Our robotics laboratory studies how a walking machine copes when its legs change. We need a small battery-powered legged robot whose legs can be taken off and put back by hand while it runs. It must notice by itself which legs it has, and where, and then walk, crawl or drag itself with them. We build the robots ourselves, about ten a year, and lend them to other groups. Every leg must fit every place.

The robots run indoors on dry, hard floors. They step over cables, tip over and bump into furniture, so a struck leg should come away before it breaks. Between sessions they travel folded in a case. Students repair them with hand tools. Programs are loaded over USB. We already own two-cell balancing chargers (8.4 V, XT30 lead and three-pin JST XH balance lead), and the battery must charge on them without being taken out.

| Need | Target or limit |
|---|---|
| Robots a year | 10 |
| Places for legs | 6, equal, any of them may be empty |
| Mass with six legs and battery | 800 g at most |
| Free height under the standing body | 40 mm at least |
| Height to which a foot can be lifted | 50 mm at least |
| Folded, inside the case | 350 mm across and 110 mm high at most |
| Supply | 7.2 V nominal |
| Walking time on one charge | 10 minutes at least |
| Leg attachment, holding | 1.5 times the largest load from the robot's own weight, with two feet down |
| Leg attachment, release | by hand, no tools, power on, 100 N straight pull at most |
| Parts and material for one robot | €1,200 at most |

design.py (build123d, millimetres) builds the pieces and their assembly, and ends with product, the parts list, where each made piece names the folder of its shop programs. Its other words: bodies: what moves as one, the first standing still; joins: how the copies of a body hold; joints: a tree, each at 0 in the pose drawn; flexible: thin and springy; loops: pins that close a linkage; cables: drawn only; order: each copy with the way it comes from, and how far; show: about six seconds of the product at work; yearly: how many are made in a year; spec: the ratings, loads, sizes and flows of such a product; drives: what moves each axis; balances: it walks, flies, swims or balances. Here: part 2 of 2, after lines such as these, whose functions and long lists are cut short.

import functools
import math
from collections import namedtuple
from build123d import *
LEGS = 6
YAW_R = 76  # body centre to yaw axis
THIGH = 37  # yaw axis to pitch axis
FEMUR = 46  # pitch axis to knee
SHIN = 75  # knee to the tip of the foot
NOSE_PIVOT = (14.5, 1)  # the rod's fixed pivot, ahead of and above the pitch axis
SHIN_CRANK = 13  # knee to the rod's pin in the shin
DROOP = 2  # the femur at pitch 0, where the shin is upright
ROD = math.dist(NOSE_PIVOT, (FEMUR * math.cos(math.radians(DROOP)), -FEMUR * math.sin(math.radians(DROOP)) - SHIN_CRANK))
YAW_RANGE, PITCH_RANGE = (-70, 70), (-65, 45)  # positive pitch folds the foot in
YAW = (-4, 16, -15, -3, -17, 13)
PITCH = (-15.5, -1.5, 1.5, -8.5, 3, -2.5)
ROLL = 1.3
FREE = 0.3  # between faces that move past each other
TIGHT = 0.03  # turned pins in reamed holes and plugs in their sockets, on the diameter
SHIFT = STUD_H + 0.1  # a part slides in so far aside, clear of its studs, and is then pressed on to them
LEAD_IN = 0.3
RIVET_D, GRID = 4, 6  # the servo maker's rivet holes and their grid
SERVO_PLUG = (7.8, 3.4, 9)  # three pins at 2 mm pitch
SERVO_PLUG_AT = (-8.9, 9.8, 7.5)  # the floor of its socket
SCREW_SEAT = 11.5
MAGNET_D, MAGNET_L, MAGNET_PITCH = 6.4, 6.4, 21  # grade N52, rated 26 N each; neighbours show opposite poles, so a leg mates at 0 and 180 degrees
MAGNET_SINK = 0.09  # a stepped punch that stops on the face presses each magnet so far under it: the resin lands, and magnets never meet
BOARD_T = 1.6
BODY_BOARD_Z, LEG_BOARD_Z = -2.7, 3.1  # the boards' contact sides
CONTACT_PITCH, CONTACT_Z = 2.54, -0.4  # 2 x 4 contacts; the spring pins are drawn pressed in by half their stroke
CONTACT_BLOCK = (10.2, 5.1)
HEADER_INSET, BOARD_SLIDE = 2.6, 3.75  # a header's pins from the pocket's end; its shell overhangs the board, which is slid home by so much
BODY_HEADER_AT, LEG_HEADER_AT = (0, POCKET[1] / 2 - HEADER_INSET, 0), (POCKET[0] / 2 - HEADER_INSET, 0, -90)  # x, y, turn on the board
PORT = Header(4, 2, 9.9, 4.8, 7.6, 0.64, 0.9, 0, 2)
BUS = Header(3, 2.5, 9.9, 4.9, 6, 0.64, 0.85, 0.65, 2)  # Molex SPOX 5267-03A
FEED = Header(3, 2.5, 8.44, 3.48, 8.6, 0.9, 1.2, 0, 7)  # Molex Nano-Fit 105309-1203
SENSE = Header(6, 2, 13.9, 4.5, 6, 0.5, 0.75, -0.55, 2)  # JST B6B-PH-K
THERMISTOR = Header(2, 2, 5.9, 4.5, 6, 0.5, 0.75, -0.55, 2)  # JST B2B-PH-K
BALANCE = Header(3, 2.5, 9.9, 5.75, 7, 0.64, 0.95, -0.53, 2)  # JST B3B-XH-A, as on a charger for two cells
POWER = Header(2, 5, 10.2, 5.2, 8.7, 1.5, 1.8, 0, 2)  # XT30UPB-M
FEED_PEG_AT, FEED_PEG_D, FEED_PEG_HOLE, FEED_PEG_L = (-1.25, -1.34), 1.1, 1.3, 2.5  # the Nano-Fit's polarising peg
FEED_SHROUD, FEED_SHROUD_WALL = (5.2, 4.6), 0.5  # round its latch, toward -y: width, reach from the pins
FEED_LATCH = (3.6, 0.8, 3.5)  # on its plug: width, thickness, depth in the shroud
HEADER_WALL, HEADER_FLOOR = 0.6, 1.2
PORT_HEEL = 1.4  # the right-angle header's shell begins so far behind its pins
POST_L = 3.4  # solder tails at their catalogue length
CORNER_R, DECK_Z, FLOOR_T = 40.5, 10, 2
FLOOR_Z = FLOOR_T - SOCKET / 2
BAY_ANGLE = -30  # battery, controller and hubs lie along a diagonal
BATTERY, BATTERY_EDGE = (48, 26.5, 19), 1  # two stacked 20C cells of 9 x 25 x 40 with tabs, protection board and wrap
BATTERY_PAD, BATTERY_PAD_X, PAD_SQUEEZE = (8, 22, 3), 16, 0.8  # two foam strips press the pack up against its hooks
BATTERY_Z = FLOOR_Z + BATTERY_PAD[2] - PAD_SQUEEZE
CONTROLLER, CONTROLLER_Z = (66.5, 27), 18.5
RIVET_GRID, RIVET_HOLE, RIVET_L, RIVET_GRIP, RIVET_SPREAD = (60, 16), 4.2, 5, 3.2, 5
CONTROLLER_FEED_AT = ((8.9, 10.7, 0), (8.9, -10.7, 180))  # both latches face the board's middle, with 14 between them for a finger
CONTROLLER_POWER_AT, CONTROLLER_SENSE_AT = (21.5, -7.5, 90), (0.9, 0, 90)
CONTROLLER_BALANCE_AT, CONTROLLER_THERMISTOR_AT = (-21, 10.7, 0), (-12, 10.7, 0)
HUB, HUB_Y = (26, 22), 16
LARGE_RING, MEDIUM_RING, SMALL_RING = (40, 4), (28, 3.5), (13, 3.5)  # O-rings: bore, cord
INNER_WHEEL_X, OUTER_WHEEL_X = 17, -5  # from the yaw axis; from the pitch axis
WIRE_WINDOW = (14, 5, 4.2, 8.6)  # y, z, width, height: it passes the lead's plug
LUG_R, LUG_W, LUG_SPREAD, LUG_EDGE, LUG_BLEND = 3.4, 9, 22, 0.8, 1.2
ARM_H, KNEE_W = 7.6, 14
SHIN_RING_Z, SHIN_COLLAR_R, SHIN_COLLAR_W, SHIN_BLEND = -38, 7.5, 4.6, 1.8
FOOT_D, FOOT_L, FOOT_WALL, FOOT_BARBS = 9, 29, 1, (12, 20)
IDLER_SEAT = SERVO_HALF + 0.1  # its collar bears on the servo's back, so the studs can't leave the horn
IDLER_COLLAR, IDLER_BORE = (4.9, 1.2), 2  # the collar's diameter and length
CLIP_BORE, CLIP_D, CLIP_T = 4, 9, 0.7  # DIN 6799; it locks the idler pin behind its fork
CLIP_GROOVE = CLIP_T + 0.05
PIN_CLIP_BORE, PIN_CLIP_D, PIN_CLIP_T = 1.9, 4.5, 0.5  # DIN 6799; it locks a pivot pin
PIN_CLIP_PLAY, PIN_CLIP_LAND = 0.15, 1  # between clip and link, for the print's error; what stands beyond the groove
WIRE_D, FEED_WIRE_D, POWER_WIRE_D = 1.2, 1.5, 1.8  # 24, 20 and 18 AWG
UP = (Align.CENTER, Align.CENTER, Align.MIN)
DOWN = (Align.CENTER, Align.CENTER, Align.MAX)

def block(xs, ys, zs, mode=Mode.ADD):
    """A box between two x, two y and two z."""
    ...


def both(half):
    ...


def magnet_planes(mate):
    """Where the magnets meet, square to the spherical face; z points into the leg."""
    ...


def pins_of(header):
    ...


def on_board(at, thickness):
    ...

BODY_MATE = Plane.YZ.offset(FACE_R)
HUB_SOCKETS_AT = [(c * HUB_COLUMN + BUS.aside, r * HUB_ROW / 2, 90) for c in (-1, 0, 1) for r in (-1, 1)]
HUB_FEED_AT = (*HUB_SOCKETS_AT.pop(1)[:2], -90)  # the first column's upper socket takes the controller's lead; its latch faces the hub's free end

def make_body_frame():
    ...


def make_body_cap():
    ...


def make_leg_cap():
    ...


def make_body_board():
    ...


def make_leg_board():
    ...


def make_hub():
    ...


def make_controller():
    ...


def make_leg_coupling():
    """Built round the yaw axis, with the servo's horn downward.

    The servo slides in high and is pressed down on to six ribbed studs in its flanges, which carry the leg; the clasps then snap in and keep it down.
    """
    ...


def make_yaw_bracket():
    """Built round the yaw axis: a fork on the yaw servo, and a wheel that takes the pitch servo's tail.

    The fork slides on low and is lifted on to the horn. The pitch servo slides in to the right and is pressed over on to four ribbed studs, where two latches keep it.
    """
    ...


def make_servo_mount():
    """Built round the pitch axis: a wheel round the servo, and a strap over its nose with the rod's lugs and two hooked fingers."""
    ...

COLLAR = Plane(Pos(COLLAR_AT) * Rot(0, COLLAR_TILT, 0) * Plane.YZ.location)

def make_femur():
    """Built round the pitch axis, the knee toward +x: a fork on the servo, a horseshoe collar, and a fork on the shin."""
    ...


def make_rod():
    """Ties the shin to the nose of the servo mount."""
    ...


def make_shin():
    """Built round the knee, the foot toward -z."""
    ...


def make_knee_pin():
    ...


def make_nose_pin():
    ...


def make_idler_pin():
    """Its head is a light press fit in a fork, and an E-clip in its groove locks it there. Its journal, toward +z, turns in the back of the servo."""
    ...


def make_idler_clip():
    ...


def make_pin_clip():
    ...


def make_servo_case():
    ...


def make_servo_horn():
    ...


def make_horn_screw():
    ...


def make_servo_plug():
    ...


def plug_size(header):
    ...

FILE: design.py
def header_shell(header):
    """A shrouded header's shell, with the slot that keys its plug."""
    length, width, _ = plug_size(header)
    with BuildPart() as shell:
        with Locations((0, header.aside)):
            Box(header.length, header.width, header.height, align=UP)
            with Locations((0, 0, HEADER_FLOOR)):
                Box(length - TIGHT, width - TIGHT, header.height, align=UP, mode=Mode.SUBTRACT)
            block(both(1), (0, header.width), (header.height / 2, header.height), Mode.SUBTRACT)
        with Locations(*[(x, 0, HEADER_FLOOR) for x in pins_of(header)]):
            Cylinder(header.post / 2, 3.4, align=UP)
    return shell.part


def upright_header(header):
    with BuildPart() as part:
        add(header_shell(header))
        with Locations(*[(x, 0) for x in pins_of(header)]):
            Cylinder(header.post / 2, POST_L, align=DOWN)
    return part.part


PORT_MOUTH = Pos(0, -PORT_HEEL, PORT.width / 2) * Rot(-90, 0, 0) * Rot(0, 0, 180)


def make_port_header():
    with BuildPart() as part:
        shell = header_shell(PORT)
        with Locations(PORT_MOUTH):
            add(shell)
        with Locations(*[(x, 0) for x in pins_of(PORT)]):
            Cylinder(PORT.post / 2, POST_L, align=DOWN)
    return part.part


def keyed_plug(header, wire_d=WIRE_D):
    size = plug_size(header)
    with BuildPart() as plug:
        with Locations((0, header.aside)):
            Box(*size, align=UP)
            chamfer(plug.edges().group_by(Axis.Z)[0], LEAD_IN)
            block(both(0.9), (0, header.width / 2), (header.height / 2 - HEADER_FLOOR + 0.2, size[2]))
        with Locations(*[(x, 0) for x in pins_of(header)]):
            Cylinder(header.post / 2, 4, align=UP, mode=Mode.SUBTRACT)
        with Locations(*[(x, 0, size[2]) for x in pins_of(header)]):
            Cylinder(wire_d / 2 + 0.1, 2, align=DOWN, mode=Mode.SUBTRACT)
    return plug.part


def make_feed_header():
    """With its peg, and the shroud that takes the plug's latch."""
    (width, reach), wall = FEED_SHROUD, FEED_SHROUD_WALL
    with BuildPart() as part:
        add(upright_header(FEED))
        block(both(width / 2), (-reach, -FEED.width / 2), (0, FEED.height))
        block(both(width / 2 - wall), (wall - reach, -FEED.width / 2), (HEADER_FLOOR, FEED.height), Mode.SUBTRACT)
        with Locations(FEED_PEG_AT):
            Cylinder(FEED_PEG_D / 2, FEED_PEG_L, align=DOWN)
    return part.part


def make_balance_header():
    return upright_header(BALANCE)


def make_thermistor_header():
    return upright_header(THERMISTOR)


def make_bus_header():
    return upright_header(BUS)


def make_sense_header():
    return upright_header(SENSE)


def make_power_header():
    return upright_header(POWER)


def make_port_plug():
    return keyed_plug(PORT)


def make_bus_plug():
    return keyed_plug(BUS)


def make_sense_plug():
    return keyed_plug(SENSE)


def make_power_plug():
    return keyed_plug(POWER, POWER_WIRE_D)


def make_feed_plug():
    """Its latch rocks on a bridge above the header. The hook at the latch's end is left out."""
    width, thickness, depth = FEED_LATCH
    mouth, outside = FEED.height - HEADER_FLOOR, FEED_SHROUD[1] - FEED_SHROUD_WALL - 2 * FREE
    with BuildPart() as plug:
        add(keyed_plug(FEED, FEED_WIRE_D))
        block(both(width / 2), (-outside, thickness - outside), (mouth - depth, plug_size(FEED)[2]))
        block(both(width / 2), (-outside, HEADER_WALL - FEED.width / 2), (mouth + 1, mouth + 1 + thickness))
    return plug.part


def make_thermistor_plug():
    return keyed_plug(THERMISTOR)


def make_balance_plug():
    return keyed_plug(BALANCE)


def contact_block(body_h, tips):
    """Eight contacts in a plastic body that hangs under its board."""
    with BuildPart() as part:
        Box(*CONTACT_BLOCK, body_h, align=DOWN)
        for d, length in tips:
            with GridLocations(CONTACT_PITCH, CONTACT_PITCH, 4, 2):
                Cylinder(d / 2, length, align=DOWN)
    return part.part


def make_pad_block():
    return contact_block(2.1, [(1.9, CONTACT_Z - BODY_BOARD_Z)])


def make_spring_block():
    return contact_block(2.2, [(1.5, 2.7), (1.1, LEG_BOARD_Z - CONTACT_Z)])


def make_magnet():
    with BuildPart() as magnet:
        Cylinder(MAGNET_D / 2, MAGNET_L, align=UP)
        chamfer(magnet.edges().filter_by(GeomType.CIRCLE), 0.2)
    return magnet.part


def make_battery():
    with BuildPart() as pack:
        Box(*BATTERY, align=UP)
        fillet(pack.edges(), BATTERY_EDGE)
    return pack.part


def make_battery_pad():
    with BuildPart() as pad:
        Box(*BATTERY_PAD, align=UP)
    return pad.part


def make_rivet():
    """A push rivet with its legs spread. The centre pin that spreads them is left out."""
    r, bore = RIVET_D / 2, RIVET_D / 2 - 0.7
    with BuildPart() as rivet:
        with BuildSketch(Plane.XZ):
            Polygon((0, 1.4), (0, 0), (bore, 0), (bore, -RIVET_L), (r - 0.2, -RIVET_L), (RIVET_SPREAD / 2, -RIVET_GRIP - 0.3), (r, -RIVET_GRIP + 0.1), (r, 0), (3, 0), (3, 1.4), align=None)
        revolve(axis=Axis.Z)
        fillet(rivet.edges().sort_by(Axis.Z)[-1], 0.8)
        for turn in (0, 90):
            Box(RIVET_SPREAD + 1, 0.8, RIVET_L, rotation=(0, 0, turn), align=DOWN, mode=Mode.SUBTRACT)
    return rivet.part


def o_ring(bore, cord):
    with BuildPart() as ring:
        Torus((bore + cord) / 2, cord / 2)
    return ring.part


def make_large_ring():
    return o_ring(*LARGE_RING)


def make_medium_ring():
    return o_ring(*MEDIUM_RING)


def make_small_ring():
    return o_ring(*SMALL_RING)


def make_foot_cap():
    """Its tip is at the origin."""
    with BuildPart() as cap:
        Cylinder(FOOT_D / 2, FOOT_L, align=UP)
        fillet(cap.edges().sort_by(Axis.Z)[0], FOOT_D / 2 - 0.01)
        offset(amount=-FOOT_WALL, openings=cap.faces().sort_by(Axis.Z)[-1])
    return cap.part


# ---- Where everything stands ----
def four_bar(pitch):
    """The shin's and the rod's turn about y at a pitch angle."""
    a = math.radians(pitch + DROOP)
    knee = (FEMUR * math.cos(a), -FEMUR * math.sin(a))
    d = math.dist(knee, NOSE_PIVOT)
    b = math.atan2(NOSE_PIVOT[1] - knee[1], NOSE_PIVOT[0] - knee[0]) % math.tau + math.acos((d**2 + SHIN_CRANK**2 - ROD**2) / (2 * d * SHIN_CRANK))
    pin = (knee[0] + SHIN_CRANK * math.cos(b), knee[1] + SHIN_CRANK * math.sin(b))
    return 270 - math.degrees(b), math.degrees(math.atan2(NOSE_PIVOT[1] - pin[1], pin[0] - NOSE_PIVOT[0]))


def leg_frames(body, k):
    """Port, hip, yaw bracket, pitch axis, femur, shin and rod of leg k."""
    port = body * Rot(0, 0, 360 / LEGS * k)
    hip = port * Pos(YAW_R, 0, 0)
    bracket = hip * Rot(0, 0, YAW[k])
    thigh = bracket * Pos(THIGH, 0, 0)
    femur = thigh * Rot(0, PITCH[k] + DROOP, 0)
    shin_turn, rod_turn = four_bar(PITCH[k])
    shin = femur * Pos(FEMUR, 0, 0) * Rot(0, shin_turn - PITCH[k] - DROOP, 0)
    rod = thigh * Pos(NOSE_PIVOT[0], 0, NOSE_PIVOT[1]) * Rot(0, rod_turn, 0) * Rot(90, 0, 0)
    return port, hip, bracket, thigh, femur, shin, rod


def point(frame, *xyz):
    return [round(v, 4) for v in (frame * Pos(*xyz)).position]


def way(frame, *xyz):
    return [round(v, 6) for v in ((frame * Pos(*xyz)).position - frame.position).normalized()]


HEIGHT = FOOT_D / 2 - min(point(leg_frames(Rot(0, ROLL, 0), k)[5], 0, 0, FOOT_D / 2 - SHIN)[2] for k in range(LEGS))
BODY = Pos(0, 0, HEIGHT) * Rot(0, ROLL, 0)
ports, hips, brackets, thighs, femurs, shins, rods = zip(*(leg_frames(BODY, k) for k in range(LEGS)))
HORN_DOWN, HORN_LEFT = Rot(180, 0, 0), Rot(-90, 0, 0)
cases = [f * HORN_DOWN for f in hips] + [f * HORN_LEFT for f in thighs]  # yaw servos, then pitch servos
horns = [f * HORN_DOWN for f in brackets] + [f * HORN_LEFT for f in femurs]
servo_plugs = [f * Pos(SERVO_PLUG_AT[0], s * SERVO_PLUG_AT[1], SERVO_PLUG_AT[2]) * Rot(180, 0, 0) for s, some in ((1, cases[:LEGS]), (-1, cases)) for f in some]
mates = [f * BODY_MATE.location for f in ports]
body_boards = [f * Pos(0, 0, BODY_BOARD_Z) * Rot(0, 180, 0) for f in mates]
leg_boards = [f * Pos(0, 0, LEG_BOARD_Z) for f in mates]
port_headers = [f * on_board(BODY_HEADER_AT, BOARD_T) for f in body_boards] + [f * on_board(LEG_HEADER_AT, BOARD_T) for f in leg_boards]
magnets = [f * p.location * turn * Pos(0, 0, MAGNET_SINK) for turn in (Rot(180, 0, 0), Rot(0, 0, 0)) for f in ports for p in magnet_planes(BODY_MATE)]  # body, then legs
BAY = BODY * Rot(0, 0, BAY_ANGLE)
CONTROLLER_AT = BAY * Pos(0, 0, CONTROLLER_Z)
hubs = [BAY * Rot(0, 0, turn) * Pos(0, -HUB_Y, DECK_Z + HUB[1] / 2) * Rot(90, 0, 0) for turn in (180, 0)]  # rear, front
bus_headers = [f * on_board(at, BOARD_T) for f in hubs for at in HUB_SOCKETS_AT]
feed_headers = [f * on_board(HUB_FEED_AT, BOARD_T) for f in hubs] + [CONTROLLER_AT * on_board(at, BOARD_T) for at in CONTROLLER_FEED_AT]
USED_BUS = (0, 1, 2, 5, 6, 7)  # each hub's last column stays empty
SEATED = Pos(0, 0, HEADER_FLOOR)
bus_plugs = [bus_headers[k] * SEATED for k in USED_BUS]
feed_plugs = [f * SEATED for f in feed_headers]
port_plugs = [f * PORT_MOUTH * SEATED for f in port_headers]
POWER_HEADER, SENSE_HEADER, BALANCE_HEADER, THERMISTOR_HEADER = (
    CONTROLLER_AT * on_board(at, BOARD_T) for at in (CONTROLLER_POWER_AT, CONTROLLER_SENSE_AT, CONTROLLER_BALANCE_AT, CONTROLLER_THERMISTOR_AT)
)
CLIP_TURN = (-90,) * LEGS + (125,) * LEGS  # each clip opens toward the way it is pushed on: from the side under a cheek, from above at a femur
clips = [f * Pos(0, 0, -IDLER_SEAT - IDLER_COLLAR[1] - CLIP_GROOVE) * Rot(0, 0, turn) for f, turn in zip(horns, CLIP_TURN)]
pin_clips = [  # on the nose pins from the front, on the knees from above, on the rods' pins in the shins from the front
    f * Pos(x, 0, z) * Rot(90, 0, 0) * Pos(0, 0, half + PIN_CLIP_PLAY) * Rot(0, 0, turn)
    for some, (x, z), half, turn in ((thighs, NOSE_PIVOT, LUG_W / 2, 180), (femurs, (FEMUR, 0), KNEE_W / 2, -90), (shins, (0, -SHIN_CRANK), KNEE_W / 2, 180))
    for f in some
]

if __name__ == "__main__":
    body_cap, leg_cap, body_board, leg_board, hub = make_body_cap(), make_leg_cap(), make_body_board(), make_leg_board(), make_hub()
    coupling, bracket, mount, femur, rod, shin = make_leg_coupling(), make_yaw_bracket(), make_servo_mount(), make_femur(), make_rod(), make_shin()
    knee_pin, nose_pin, idler_pin, idler_clip, pin_clip = make_knee_pin(), make_nose_pin(), make_idler_pin(), make_idler_clip(), make_pin_clip()
    case, horn, horn_screw, servo_plug = make_servo_case(), make_servo_horn(), make_horn_screw(), make_servo_plug()
    port_header, port_plug, bus_header, bus_plug = make_port_header(), make_port_plug(), make_bus_header(), make_bus_plug()
    feed_header, feed_plug, battery_pad = make_feed_header(), make_feed_plug(), make_battery_pad()
    magnet, pad_block, spring_block, rivet = make_magnet(), make_pad_block(), make_spring_block(), make_rivet()
    large_ring, medium_ring, small_ring, foot_cap = make_large_ring(), make_medium_ring(), make_small_ring(), make_foot_cap()
    assembly = Compound(children=[
        BODY * make_body_frame(),  # Body frame-1
        *[BAY * Pos(x, 0, FLOOR_Z) * battery_pad for x in both(BATTERY_PAD_X)],  # Battery pad
        BAY * Pos(0, 0, BATTERY_Z) * make_battery(),  # Battery-1
        CONTROLLER_AT * make_controller(),  # Controller-1
        *[CONTROLLER_AT * at * Pos(0, 0, BOARD_T) * rivet for at in GridLocations(*RIVET_GRID, 2, 2).locations],  # Rivet
        POWER_HEADER * make_power_header(),  # Power header-1
        POWER_HEADER * SEATED * make_power_plug(),  # Power plug-1
        SENSE_HEADER * make_sense_header(),  # Sense header-1
        SENSE_HEADER * SEATED * make_sense_plug(),  # Sense plug-1
        BALANCE_HEADER * make_balance_header(),  # Balance header-1
        BALANCE_HEADER * SEATED * make_balance_plug(),  # Balance plug-1
        THERMISTOR_HEADER * make_thermistor_header(),  # Thermistor header-1
        THERMISTOR_HEADER * SEATED * make_thermistor_plug(),  # Thermistor plug-1
        *[f * hub for f in hubs],  # Hub
        *[f * feed_header for f in feed_headers],  # Feed header
        *[f * feed_plug for f in feed_plugs],  # Feed plug
        *[f * bus_header for f in bus_headers],  # Bus header
        *[f * bus_plug for f in bus_plugs],  # Bus plug
        *[f * magnet for f in magnets],  # Magnet
        *[f * body_board for f in body_boards],  # Body board
        *[f * pad_block for f in body_boards],  # Pad block
        *[f * Rot(0, 0, 90) * body_cap for f in mates],  # Body cap
        *[f * leg_board for f in leg_boards],  # Leg board
        *[f * spring_block for f in leg_boards],  # Spring block
        *[f * leg_cap for f in mates],  # Leg cap
        *[f * port_header for f in port_headers],  # Port header
        *[f * port_plug for f in port_plugs],  # Port plug
        *[f * coupling for f in hips],  # Leg coupling
        *[f * case for f in cases],  # Servo case
        *[f * horn for f in horns],  # Servo horn
        *[f * Pos(0, 0, SCREW_SEAT) * horn_screw for f in horns],  # Horn screw
        *[f * servo_plug for f in servo_plugs],  # Servo plug
        *[f * Pos(0, 0, -IDLER_SEAT) * idler_pin for f in horns],  # Idler pin
        *[f * idler_clip for f in clips],  # Idler clip
        *[f * bracket for f in brackets],  # Yaw bracket
        *[f * mount for f in thighs],  # Servo mount
        *[f * Pos(x, 0, 0) * Rot(0, 90, 0) * large_ring for x, some in ((INNER_WHEEL_X, brackets), (OUTER_WHEEL_X, thighs)) for f in some],  # Large ring
        *[f * femur for f in femurs],  # Femur
        *[f * COLLAR.location * medium_ring for f in femurs],  # Medium ring
        *[f * rod for f in rods],  # Rod
        *[f * nose_pin for f in rods],  # Nose pin
        *[f * Pos(0, 0, z) * Rot(90, 0, 0) * knee_pin for z in (0, -SHIN_CRANK) for f in shins],  # Knee pin
        *[f * pin_clip for f in pin_clips],  # Pin clip
        *[f * shin for f in shins],  # Shin
        *[f * Pos(0, 0, SHIN_RING_Z) * small_ring for f in shins],  # Small ring
        *[f * Pos(0, 0, -SHIN) * foot_cap for f in shins],  # Foot cap
    ])

# ---- Wiring ----
# Rails: VBAT, 7.2 V (6 to 8.4) from the pack, through the controller's 15 A fuse and the transistor that its slide switch opens,
# is VBUS for all twelve servos; the switch is the stop. +3V3, 0.1 A, comes from the controller's regulator, behind a diode and a reservoir.
# A servo holds its own driver and potentiometer, takes 0.3 A walking and 1.1 A stalled; it has no brake. Lines: ground, VBUS, half-duplex data.
#   stretch                               all stalled   rated                                      fuse ahead of it
#   pack, XT30, 18 AWG, controller           13.2 A     16, 15 and 16 A                            the pack's protection, then 15 A
#   controller -> 20 AWG feed -> hub          6.6 A     8 A                                        7 A on the controller, one a feed
#   hub -> body board -> leg board            2.2 A     3 A plugs and wires, two 2 A pins a line   self-resetting on the hub, one a socket, sure to open at 3 A
#   leg board -> yaw servo -> pitch servo     2.2 A     the servo maker's own 2 A plugs            the same
# Only that last plug is ever over its rating, while both servos of a leg stall and until they shut down.
# Each body board has a switch with a soft start: its supply pads are dead until a seated leg bridges two opposite corner pads, by when ground is made.
# The port's fourth line goes to the sense header. Its voltage says: empty, leg, or leg turned over; pulled low, it switches the port off.
# The controller lets the ports come on one at a time, and the servos that then answer are the ones on that port.
# The pack stays in place on any outside balancing charger for two cells (8.4 V, 0.8 A), which takes its XT30 and its three-pin plug (minus, mid-point, plus).
# Its thermistor has a plug of its own, which stays in: the controller then runs from USB and goes on reading it. USB feeds neither pack nor servos.
def lead(start, end, via, d=WIRE_D, finishes=("black rubber",) * 4):
    """Single wires side by side, pin to pin. start, end: body, plug's frame, its height, its pins. via: body, frame, point, spacing."""
    path = [Vector(point(f, 0, 0, h)) for _, f, h, _ in (start, end)]
    path[1:1] = [Vector(point(f, *p)) for _, f, p, _ in via]
    along = [((c - b).normalized() + (b - a).normalized()).normalized() for a, b, c in zip(path, path[1:], path[2:])]
    across, middle = {}, len(via) // 2
    for plug, places in ((start[1], range(middle)), (end[1], range(len(via) - 1, middle - 1, -1))):  # any twist lies halfway
        row = Vector(way(plug, 1, 0, 0))
        for j in places:
            across[j] = row = (row - along[j] * row.dot(along[j])).normalized()
    wires = []
    for k, (a, b) in enumerate(zip(start[3], end[3])):
        aside = k - (len(start[3]) - 1) / 2
        wires.append({"d": d, "finish": finishes[k], "through": [
            [start[0], point(start[1], a, 0, start[2]), way(start[1], 0, 0, 1)],
            *[[body, [round(v, 2) for v in path[j + 1] + across[j] * spacing * aside], [round(v, 3) for v in along[j]]] for j, (body, _, _, spacing) in enumerate(via)],
            [end[0], point(end[1], b, 0, end[2]), way(end[1], 0, 0, -1)],
        ]})
    return wires


def plug_end(frame, header, pins=slice(0, 3)):
    return ("body", frame, plug_size(header)[2], pins_of(header)[pins])


def servo_end(body, frame):
    return (body, frame, SERVO_PLUG[2], (-2, 0, 2))


# Each leg's slack loop over its yaw joint: three points from the yaw axis, and the wires' spacing there
SLACK = (
    ((-19, 23, 21), (-13, 38, 27), (0, 30, 21), 4),
    ((-14, 20, 18), (-6, 26, 27), (5, 21, 24), 2),
    ((-14, 3, 23), (-7, -8, 29), (6, 6, 28), 1.3),
    ((-22, 7, 23), (-18, 2, 37), (-3, 6, 32), 1.3),
    ((-16, 15, 25), (-19, 23, 17), (-3, 20, 14), 2.2),
    ((-16, 16, 18), (-12, 25, 19), (-1, 21, 15), 1.3),
)
THIGH_WAY = [(9, 14.5, 9), (INNER_WHEEL_X, WIRE_WINDOW[0], 6.5), (23.5, 14.5, 9.5), (25, 9, 15.5), (25, 0, 19), (25, -6.2, 18), (26.7, -7.4, 13)]


# Each leg's lead leaves its board to the left, and reaches the yaw servo's right socket over the servo or under the coupling's neck
OVER = [(-29.5, 23.5, 7.5), (-25.5, 15.5, 13.5), (-26.5, 5, 17), (-19, -7.5, 20.5), (-11, -8.5, 17)]
UNDER = [(-30, 21, -7.5), (-27.5, 15, -17), (-25.5, -0.5, -16), (-26, -12, -14.5), (-29, -17, -4.5), (-27, -16.5, 12.5), (-19.5, -13, 18), (-10.5, -10.5, 13.5)]
LEAD_WAYS = (UNDER, OVER, UNDER, OVER, OVER, UNDER)


def leg_wires(k):
    hip, thigh = hips[k], f"thigh {k + 1}"
    loop = [("body", hip, (-9, 11, 11), 1.8), *[("body", hip, p, SLACK[k][3]) for p in SLACK[k][:3]]]
    return [
        *lead(plug_end(port_plugs[LEGS + k], PORT), servo_end("body", servo_plugs[k]), [("body", hip, p, 1.4) for p in LEAD_WAYS[k]]),
        *lead(servo_end("body", servo_plugs[LEGS + k]), servo_end(thigh, servo_plugs[2 * LEGS + k]), loop + [(thigh, brackets[k], p, 1.25) for p in THIGH_WAY]),
    ]


# Ways through the body, in the bay's frame. For each port: its hub plug, the way there, its sense pin, and the way there
PORT_WAYS = (
    (0, [(26, 18, 21), (26, 25, 28), (20, 32, 27), (11, 32, 20)], 5, [(22, 18.5, 23), (22, 21.5, 33.5), (15, 12, 42.5), (5.5, 5.5, 38.5)]),
    (2, [(0, 32.5, 17), (-3, 44.5, 22), (-1, 43.5, 30.5), (1, 33, 30)], 4, [(-3.5, 33.5, 19), (-4, 33.5, 34), (1.5, 26.5, 41.5), (0.5, 13, 44.5)]),
    (1, [(-24.5, 18.5, 20), (-19.5, 25, 24), (-13, 31, 22), (-5, 31.5, 17.5)], 3, [(-28.5, 15.5, 19), (-28, 15, 31), (-17, 5, 41), (-2, 2, 39)]),
    (3, [(-27, -18, 21), (-25, -25, 28), (-18, -32, 26), (-10, -32, 19.5)], 0, [(-24, -19.5, 21), (-22, -18.5, 32), (-14, -12, 40), (-2, -6, 38)]),
    (5, [(-1, -33, 17.5), (3, -42, 22), (1.5, -43, 29), (-1.5, -35.5, 31.5)], 1, [(5.5, -29, 16), (12, -28.5, 21.5), (21.5, -19.5, 32), (17, -9, 40.5), (5.5, -3.5, 38.5)]),
    (4, [(24.5, -18.5, 20), (19.5, -25, 23), (13, -31, 21.5), (5, -31.5, 17.5)], 2, [(29, -15.5, 19), (33, -15, 29), (26, -1, 37), (6, 1, 40)]),
)
FEED_WAYS = (
    [(7.5, 39.5, 30.5), (9, 40.5, 38), (8, 32, 45), (8.5, 20, 47.5), (9, 12.5, 43.5)],
    [(-8.5, -40, 31), (-10, -40, 38.5), (-5.5, -31, 45), (5.5, -20, 47), (8, -12.5, 44)],
)
BATTERY_WAY = [(19, -23, -10.5), (17.5, -30, -6), (18, -25, 4), (19, -11, 11), (19, 6, 12), (19, 19, 18), (19.5, 20, 30), (22, 11, 42), (22, -2, 43)]
BALANCE_WAY = [(-20, 10, 13), (-20, 16.5, 19), (-19.5, 21, 31), (-20, 15.5, 34.5)]
THERMISTOR_WAY = [(-16, 13, 15), (-17.5, 15.5, 20.5), (-15, 21, 33), (-13, 15, 36)]

def body_wires():
    via = lambda points, spacing=1.5: [("body", BAY, p, spacing) for p in points]
    wires = []
    for plug, (socket, bus_way, pin, sense_way) in zip(port_plugs, PORT_WAYS):
        wires += lead(plug_end(plug, PORT), plug_end(bus_plugs[socket], BUS), via(bus_way))
        wires += lead(plug_end(plug, PORT, slice(3, 4)), plug_end(SENSE_HEADER * SEATED, SENSE, slice(pin, pin + 1)), via(sense_way))
    for h, feed_way in enumerate(FEED_WAYS):
        wires += lead(plug_end(feed_plugs[h], FEED), plug_end(feed_plugs[2 + h], FEED), via(feed_way, 1.8), FEED_WIRE_D)
    top, flank = BAY * Pos(-19, 6, BATTERY_Z + BATTERY[2]), BAY * Pos(19, -BATTERY[1] / 2, BATTERY_Z + 4) * Rot(90, 0, 0)
    wires += lead(("body", top, 0, (-2.6, -1.3, 0)), plug_end(BALANCE_HEADER * SEATED, BALANCE), via(BALANCE_WAY, 1.3))
    wires += lead(("body", top, 0, (1.3, 2.6)), plug_end(THERMISTOR_HEADER * SEATED, THERMISTOR), via(THERMISTOR_WAY, 1.3))
    return wires + lead(("body", flank, 0, both(1.1)), plug_end(POWER_HEADER * SEATED, POWER), via(BATTERY_WAY, 2), POWER_WIRE_D, ("black rubber", "#8c1414 plastic"))


# ---- Joints, joins and order of assembly ----
def named(piece, *numbers):
    return [f"{piece}-{n}" for n in numbers]


def put(copy, frame=None, direction=(0, 0, 1), travel=20):
    copies = [copy] if isinstance(copy, str) else copy
    return {"put": copies, "from": way(frame, *direction), "travel": travel} if frame else {"put": copies}


def put_by(copy, frame, *moves):
    """Several straight moves in a frame, from the copy's place outward."""
    return {"put": [copy] if isinstance(copy, str) else copy, "path": [[round(v, 4) for v in (frame * Pos(*move)).position - frame.position] for move in moves]}


def servo(n):
    return [f"Servo case-{n}", f"Servo horn-{n}", f"Horn screw-{n}"]


def magnet_steps(first):
    return [put(f"Magnet-{n + 1}", magnets[n], (0, 0, -1), 12) for n in range(first, first + 4)]


def board_group(name, board, block_copy, header, frame):
    return {"group": name, "steps": [put(board), put(block_copy, frame, (0, 0, -1), 6), put(header, frame, (0, 0, 1), 8)]}


def leg_bodies(n):
    m = n + LEGS
    return {
        f"thigh {n}": [f"Yaw bracket-{n}", f"Servo horn-{n}", f"Horn screw-{n}", f"Idler pin-{n}", f"Idler clip-{n}", f"Servo case-{m}", f"Servo plug-{m + LEGS}", f"Servo mount-{n}", f"Nose pin-{n}", f"Pin clip-{n}", *named("Large ring", n, m)],
        f"femur {n}": [f"Femur-{n}", f"Servo horn-{m}", f"Horn screw-{m}", f"Idler pin-{m}", f"Idler clip-{m}", f"Medium ring-{n}", f"Knee pin-{n}", f"Pin clip-{m}"],
        f"rod {n}": [f"Rod-{n}"],
        f"shin {n}": [f"Shin-{n}", f"Knee pin-{m}", f"Pin clip-{m + LEGS}", f"Small ring-{n}", f"Foot cap-{n}"],
    }


def leg_joints(n):
    k = n - 1
    across = way(thighs[k], 0, 1, 0)
    hinge = lambda name, on, moves, frame, axis: {"name": f"{name} {n}", "type": "hinge", "on": on, "moves": f"{moves} {n}", "at": point(frame, 0, 0, 0), "axis": axis}
    return [
        {**hinge("yaw", "body", "thigh", hips[k], way(BODY, 0, 0, 1)), "range": [a - YAW[k] for a in YAW_RANGE]},
        {**hinge("pitch", f"thigh {n}", "femur", thighs[k], across), "range": [a - PITCH[k] for a in PITCH_RANGE]},
        hinge("knee", f"femur {n}", "shin", shins[k], across),
        hinge("rod", f"thigh {n}", "rod", rods[k], across),
    ]


def leg_joins(n):
    m, first = n + LEGS, 4 * (n - 1)
    frame, coupling, bracket, mount, femur, shin = "Body frame-1", *(f"{p}-{n}" for p in ("Leg coupling", "Yaw bracket", "Servo mount", "Femur", "Shin"))
    seated = [(f"Magnet-{first + j + offset}", holder) for offset, holder in ((0, frame), (4 * LEGS, coupling)) for j in range(1, 5)]
    capped = [(f"Body cap-{n}", frame), (f"Leg cap-{n}", coupling)]
    pairs = {
        "glue": seated,  # a ring of epoxy keeps each pressed magnet when the resin creeps
        "press": [  # plugs hold by their contacts and friction ramps; rings and foot caps are stretched on
            *seated, *capped,
            (f"Nose pin-{n}", mount), (f"Knee pin-{n}", femur), (f"Knee pin-{m}", shin),
            *[(f"Port plug-{j}", f"Port header-{j}") for j in (n, m)],
            (f"Servo plug-{n}", f"Servo case-{n}"), (f"Servo plug-{m}", f"Servo case-{n}"), (f"Servo plug-{m + LEGS}", f"Servo case-{m}"),
            (f"Idler pin-{n}", bracket), (f"Idler pin-{m}", femur), (bracket, f"Servo horn-{n}"), (femur, f"Servo horn-{m}"),
            (f"Large ring-{n}", bracket), (f"Large ring-{m}", mount), (f"Medium ring-{n}", femur), (f"Small ring-{n}", shin), (f"Foot cap-{n}", shin),
        ],
        # The four pairs of magnets draw the resin faces together with 76 N.
        "magnet": [(f"Magnet-{first + j}", f"Magnet-{first + j + 4 * LEGS}") for j in range(1, 5)],
        "solder": [(f"Pad block-{n}", f"Body board-{n}"), (f"Port header-{n}", f"Body board-{n}"), (f"Spring block-{n}", f"Leg board-{n}"), (f"Port header-{m}", f"Leg board-{n}")],
        "snap": [
            *capped, (f"Servo case-{n}", coupling), (f"Servo case-{m}", bracket), (mount, f"Servo case-{m}"),
            *[(f"Idler clip-{j}", f"Idler pin-{j}") for j in (n, m)],
            (f"Pin clip-{n}", f"Nose pin-{n}"), (f"Pin clip-{m}", f"Knee pin-{n}"), (f"Pin clip-{m + LEGS}", f"Knee pin-{m}"),
        ],
    }
    return [[a, b, how] for how, some in pairs.items() for a, b in some]


def port_steps(n):
    k = n - 1
    return [
        *magnet_steps(4 * k),
        board_group(f"body contacts {n}", f"Body board-{n}", f"Pad block-{n}", f"Port header-{n}", body_boards[k]),
        put_by(f"@body contacts {n}", mates[k], (0, -BOARD_SLIDE, 0), (0, 0, 20)),
        put(f"Body cap-{n}", mates[k], travel=10),
        put(f"Port plug-{n}", port_plugs[k], travel=30),
    ]


def leg_steps(n):
    k, m, outward, left = n - 1, n + LEGS, (1, 0, 0), (0, 1, 0)
    ringed = lambda name, carrier, ring, frame, direction, *more: {"group": name, "steps": [put(carrier), put(ring, frame, direction, 45), *more]}
    return [
        board_group(f"leg contacts {n}", f"Leg board-{n}", f"Spring block-{n}", f"Port header-{m}", leg_boards[k]),
        ringed(f"mount {n}", f"Servo mount-{n}", f"Large ring-{m}", thighs[k], outward),
        ringed(f"fork {n}", f"Femur-{n}", f"Medium ring-{n}", femurs[k] * COLLAR.location, (0, 0, 1)),
        ringed(f"foot {n}", f"Shin-{n}", f"Small ring-{n}", shins[k], (0, 0, -1), put(f"Foot cap-{n}", shins[k], (0, 0, -1), 35)),
        ringed(
            f"limb {n}", f"Yaw bracket-{n}", f"Large ring-{n}", brackets[k], outward,
            put_by(servo(m), thighs[k], (0, -SHIFT, 0), (30, 0, 0)),
            put(f"Servo plug-{m + LEGS}", servo_plugs[m + LEGS - 1], travel=30),
            put(f"@mount {n}", thighs[k], outward, 25),
            put(f"Rod-{n}", thighs[k], outward, 15),
            put(f"Nose pin-{n}", thighs[k], left),
            put(f"Pin clip-{n}", pin_clips[k], (-1, 0, 0)),
            put_by(f"@fork {n}", femurs[k], (0, SHIFT, 0), (65, 0, 0)),
            put(f"Idler pin-{m}", thighs[k], (0, -1, 0), 12),
            put(f"Idler clip-{m}", clips[m - 1], (-1, 0, 0), 30),
            put(f"@foot {n}", femurs[k], outward, 25),
            put(named("Knee pin", n, m), thighs[k], left),
            *[put(f"Pin clip-{j}", pin_clips[j - 1], (-1, 0, 0)) for j in (m, m + LEGS)],
        ),
        {"group": f"leg {n}", "steps": [
            put(f"Leg coupling-{n}"),
            *magnet_steps(4 * (LEGS + k)),
            put_by(f"@leg contacts {n}", mates[k], (-BOARD_SLIDE, 0, 0), (0, 0, -20)),
            put(f"Leg cap-{n}", mates[k], (0, 0, -1), 10),
            put(f"Port plug-{m}", port_plugs[m - 1], travel=25),
            put_by(servo(n), hips[k], (0, 0, SHIFT), (20, 0, 0)),
            put(named("Servo plug", n, m), BODY, travel=25),
            put_by(f"@limb {n}", brackets[k], (0, 0, -SHIFT), (35, 0, 0)),
            put(f"Idler pin-{n}", BODY, travel=12),
            put(f"Idler clip-{n}", clips[k], (-1, 0, 0), 30),
        ]},
        put(f"@leg {n}", hips[k], outward, 30),
    ]


def hub_steps(h):
    sockets = [put(copy, hubs[h], travel=10) for copy in (f"Feed header-{h + 1}", *named("Bus header", *range(5 * h + 1, 5 * h + 6)))]
    plugs = [put(copy, hubs[h], travel=12) for copy in (f"Feed plug-{h + 1}", *named("Bus plug", *range(3 * h + 1, 3 * h + 4)))]
    return [{"group": f"hub {h + 1}", "steps": [put(f"Hub-{h + 1}"), *sockets, *plugs]}, put(f"@hub {h + 1}", BODY, travel=30)]


def stride(swinging, reach, lift):
    move = {"yaw 2": -reach, "yaw 5": reach, "yaw 3": reach, "yaw 6": -reach, "pitch 1": lift[0], "pitch 4": lift[1]}
    return {**move, **{f"pitch {n}": -22 if n in swinging else -1 for n in (2, 3, 5, 6)}}


TROT = [stride((2, 5), 15, (-12, 0)), stride((), 30, (0, -8)), stride((3, 6), 15, (6, -20)), stride((), 0, (0, -8))]
WAVE = [{"yaw 1": 30, "yaw 4": 30, "pitch 1": -45, "pitch 4": -50}, {"yaw 1": -25, "yaw 4": -25}, {"yaw 1": 0, "yaw 4": 0, "pitch 1": 0, "pitch 4": 0}]

NUMBERS = range(1, LEGS + 1)
SERVO = "Dynamixel XL-320 bus servo 7.4 V 1.1 A"
RESIN, IVORY = "#f1f0ec plastic", "#f2edda plastic"
made = lambda name, material, finish: {name: {"folder": name.lower().replace(" ", "_"), "material": material, "finish": finish}}
bought = lambda name, finish, material, grams: {"bought": name, "finish": finish, "material": material, "grams": grams}

product = {
    "name": "A reconfigurable six-legged robot",
    "yearly": 10,  # a laboratory build
    "pieces": {
        **{k: v for name in ("Body frame", "Body cap", "Leg cap", "Leg coupling", "Yaw bracket", "Servo mount") for k, v in made(name, "resin", RESIN).items()},
        **{k: v for name in ("Femur", "Rod", "Shin") for k, v in made(name, "resin", IVORY).items()},
        **{k: v for name in ("Knee pin", "Nose pin", "Idler pin") for k, v in made(name, "acetal (POM)", RESIN).items()},
        **{k: v for name in ("Controller", "Hub", "Body board", "Leg board") for k, v in made(name, "FR4", "#0f5148 plastic").items()},
        "Servo case": bought(SERVO, "#2b282e plastic", "ABS", 15.5),
        "Servo horn": bought(SERVO, "#2b282e plastic", "acetal (POM)", 1),
        "Horn screw": bought(SERVO, "zinc steel", "steel", 0.2),
        "Servo plug": bought("crimp plug, 3 pins, 2 mm pitch, 2 A", "#f3e9e6 plastic", "PA6", 0.3),
        "Battery": bought("lithium-ion battery pack 7.2 V 800 mAh 20C 16 A with protection, thermistor and 3-pin balance lead", "#26364f plastic", "lithium-ion cells", 42),
        "Battery pad": bought("self-adhesive foam tape {} x {} x {}".format(*BATTERY_PAD), "black rubber", "foam", 0.1),
        "Idler clip": {"bought": f"DIN6799 {CLIP_BORE}", "flexible": True},
        "Pin clip": {"bought": f"DIN6799 {PIN_CLIP_BORE}", "flexible": True},
        "Magnet": {"bought": "MAGNET 6.4x6.4", "finish": "nickel", "grams": 1.5},
        "Pad block": bought("target connector, 2 x 4 gold pads, 2.54 mm pitch, 2 A a pad", "gold", "PBT-GF30", 0.3),
        "Spring block": bought("spring-pin connector, 2 x 4 gold pins, 2.54 mm pitch, 2 A a pin, 1.4 mm stroke", "gold", "PBT-GF30", 0.4),
        "Port header": bought("right-angle header connector, 4 pins, 2 mm pitch, 3 A", "#e9dcc4 plastic", "PA6", 0.3),
        "Port plug": bought("crimp plug, 4 pins, 2 mm pitch, 3 A", "#f3e9e6 plastic", "PA6", 0.3),
        "Bus header": bought("SPOX header connector, 3 pins, 2.5 mm pitch, 3 A", "#e3c9ac plastic", "PA6", 0.3),
        "Bus plug": bought("SPOX crimp plug, 3 pins, 2.5 mm pitch, 3 A", "#e9dcc4 plastic", "PA6", 0.3),
        "Feed header": bought("Nano-Fit header connector, 3 pins, 2.5 mm pitch, 8 A", "#e3c9ac plastic", "PA6", 0.4),
        "Feed plug": bought("Nano-Fit crimp plug, 3 pins, 2.5 mm pitch, 8 A", "#e9dcc4 plastic", "PA6", 0.4),
        "Balance header": bought("JST XH header connector, 3 pins, 2.5 mm pitch", "#f3e9e6 plastic", "PA6", 0.3),
        "Balance plug": bought("JST XH crimp plug, 3 pins, 2.5 mm pitch", "#f3e9e6 plastic", "PA6", 0.3),
        "Thermistor header": bought("JST PH header connector, 2 pins, 2 mm pitch", "#f3e9e6 plastic", "PA6", 0.2),
        "Thermistor plug": bought("JST PH crimp plug, 2 pins, 2 mm pitch", "#f3e9e6 plastic", "PA6", 0.2),
        "Sense header": bought("JST PH header connector, 6 pins, 2 mm pitch", "black plastic", "PA6", 0.4),
        "Sense plug": bought("JST PH crimp plug, 6 pins, 2 mm pitch", "black plastic", "PA6", 0.4),
        "Power header": bought("XT30 header connector, 2 pins, 5 mm pitch, 15 A", "black plastic", "PA6", 0.8),
        "Power plug": bought("XT30 plug, 2 pins, 5 mm pitch, 15 A", "black plastic", "PA6", 0.9),
        "Rivet": {**bought("plastic push rivet 4 x 5, grip 3.2", "dark grey plastic", "PA6", 0.1), "flexible": True},  # its thin legs spring in and spread again
        **{name: {"bought": "ORING {}x{}".format(*ring), "finish": "black rubber"} for name, ring in (("Large ring", LARGE_RING), ("Medium ring", MEDIUM_RING), ("Small ring", SMALL_RING))},
        "Foot cap": bought("round rubber end cap 7 x 28", "black rubber", "rubber", 0.9),
    },
    "bodies": {"body": ["Body frame-1"], **{name: copies for n in NUMBERS for name, copies in leg_bodies(n).items()}},
    "joins": [
        ["Battery-1", "Body frame-1", "snap"],
        *[[pad, "Body frame-1", "glue"] for pad in named("Battery pad", 1, 2)],
        *[[rivet, "Body frame-1", "snap"] for rivet in named("Rivet", 1, 2, 3, 4)],
        *[[hub, "Body frame-1", "snap"] for hub in named("Hub", 1, 2)],
        *[[f"Bus header-{j + 1}", f"Hub-{j // len(HUB_SOCKETS_AT) + 1}", "solder"] for j in range(len(bus_headers))],
        *[[f"Feed header-{j}", board, "solder"] for j, board in enumerate(("Hub-1", "Hub-2", "Controller-1", "Controller-1"), 1)],
        *[[f"Feed plug-{j}", f"Feed header-{j}", "press"] for j in (1, 2, 3, 4)],
        *[[f"Bus plug-{j + 1}", f"Bus header-{socket + 1}", "press"] for j, socket in enumerate(USED_BUS)],
        *[join for kind in ("Power", "Sense", "Balance", "Thermistor") for join in ([f"{kind} header-1", "Controller-1", "solder"], [f"{kind} plug-1", f"{kind} header-1", "press"])],
        *[join for n in NUMBERS for join in leg_joins(n)],
    ],
    "joints": [joint for n in NUMBERS for joint in leg_joints(n)],
    "loops": [{"between": [f"rod {n}", f"shin {n}"], "at": point(shins[n - 1], 0, 0, -SHIN_CRANK), "axis": way(thighs[n - 1], 0, 1, 0)} for n in NUMBERS],
    "drives": [  # peak is the servo's stall torque, rated a fifth of it; the pitch axes give 0.08 N m on four feet and 0.16 to 0.2 on two
        {"joint": f"{axis} {n}", "by": servo(n + first)[:2], "rated": 0.08, "peak": 0.39, "speed": 684, "brake": False}
        for n in NUMBERS for axis, first in (("yaw", 0), ("pitch", LEGS))
    ],
    "balances": True,  # it walks
    "cables": body_wires() + [wire for k in range(LEGS) for wire in leg_wires(k)],
    "order": [
        put("Body frame-1"),
        *[step for n in NUMBERS for step in port_steps(n)],
        put(named("Battery pad", 1, 2), BODY, travel=50),
        put("Battery-1", BODY, travel=45),
        *hub_steps(0), *hub_steps(1),
        {"group": "controller", "steps": [put("Controller-1"), put(["Feed header-3", "Feed header-4", "Power header-1", "Sense header-1", "Balance header-1", "Thermistor header-1"], BODY, travel=10)]},
        put("@controller", BODY, travel=25),
        put(named("Rivet", 1, 2, 3, 4), BODY),
        put(["Feed plug-3", "Feed plug-4", "Sense plug-1", "Balance plug-1", "Thermistor plug-1", "Power plug-1"], BODY),
        *[step for n in NUMBERS for step in leg_steps(n)],
    ],
    "show": [*[{"move": move, "seconds": 0.45} for move in TROT * 2], *[{"move": move, "seconds": 0.8} for move in WAVE]],
    "spec": {
        "grams": 712,
        "volts": 7.2,
        "loads": [{"on": f"Foot cap-{n}", "newtons": 3.5, "way": [0, 0, 1]} for n in (2, 5)],  # in a trot two feet carry the robot
    },
}
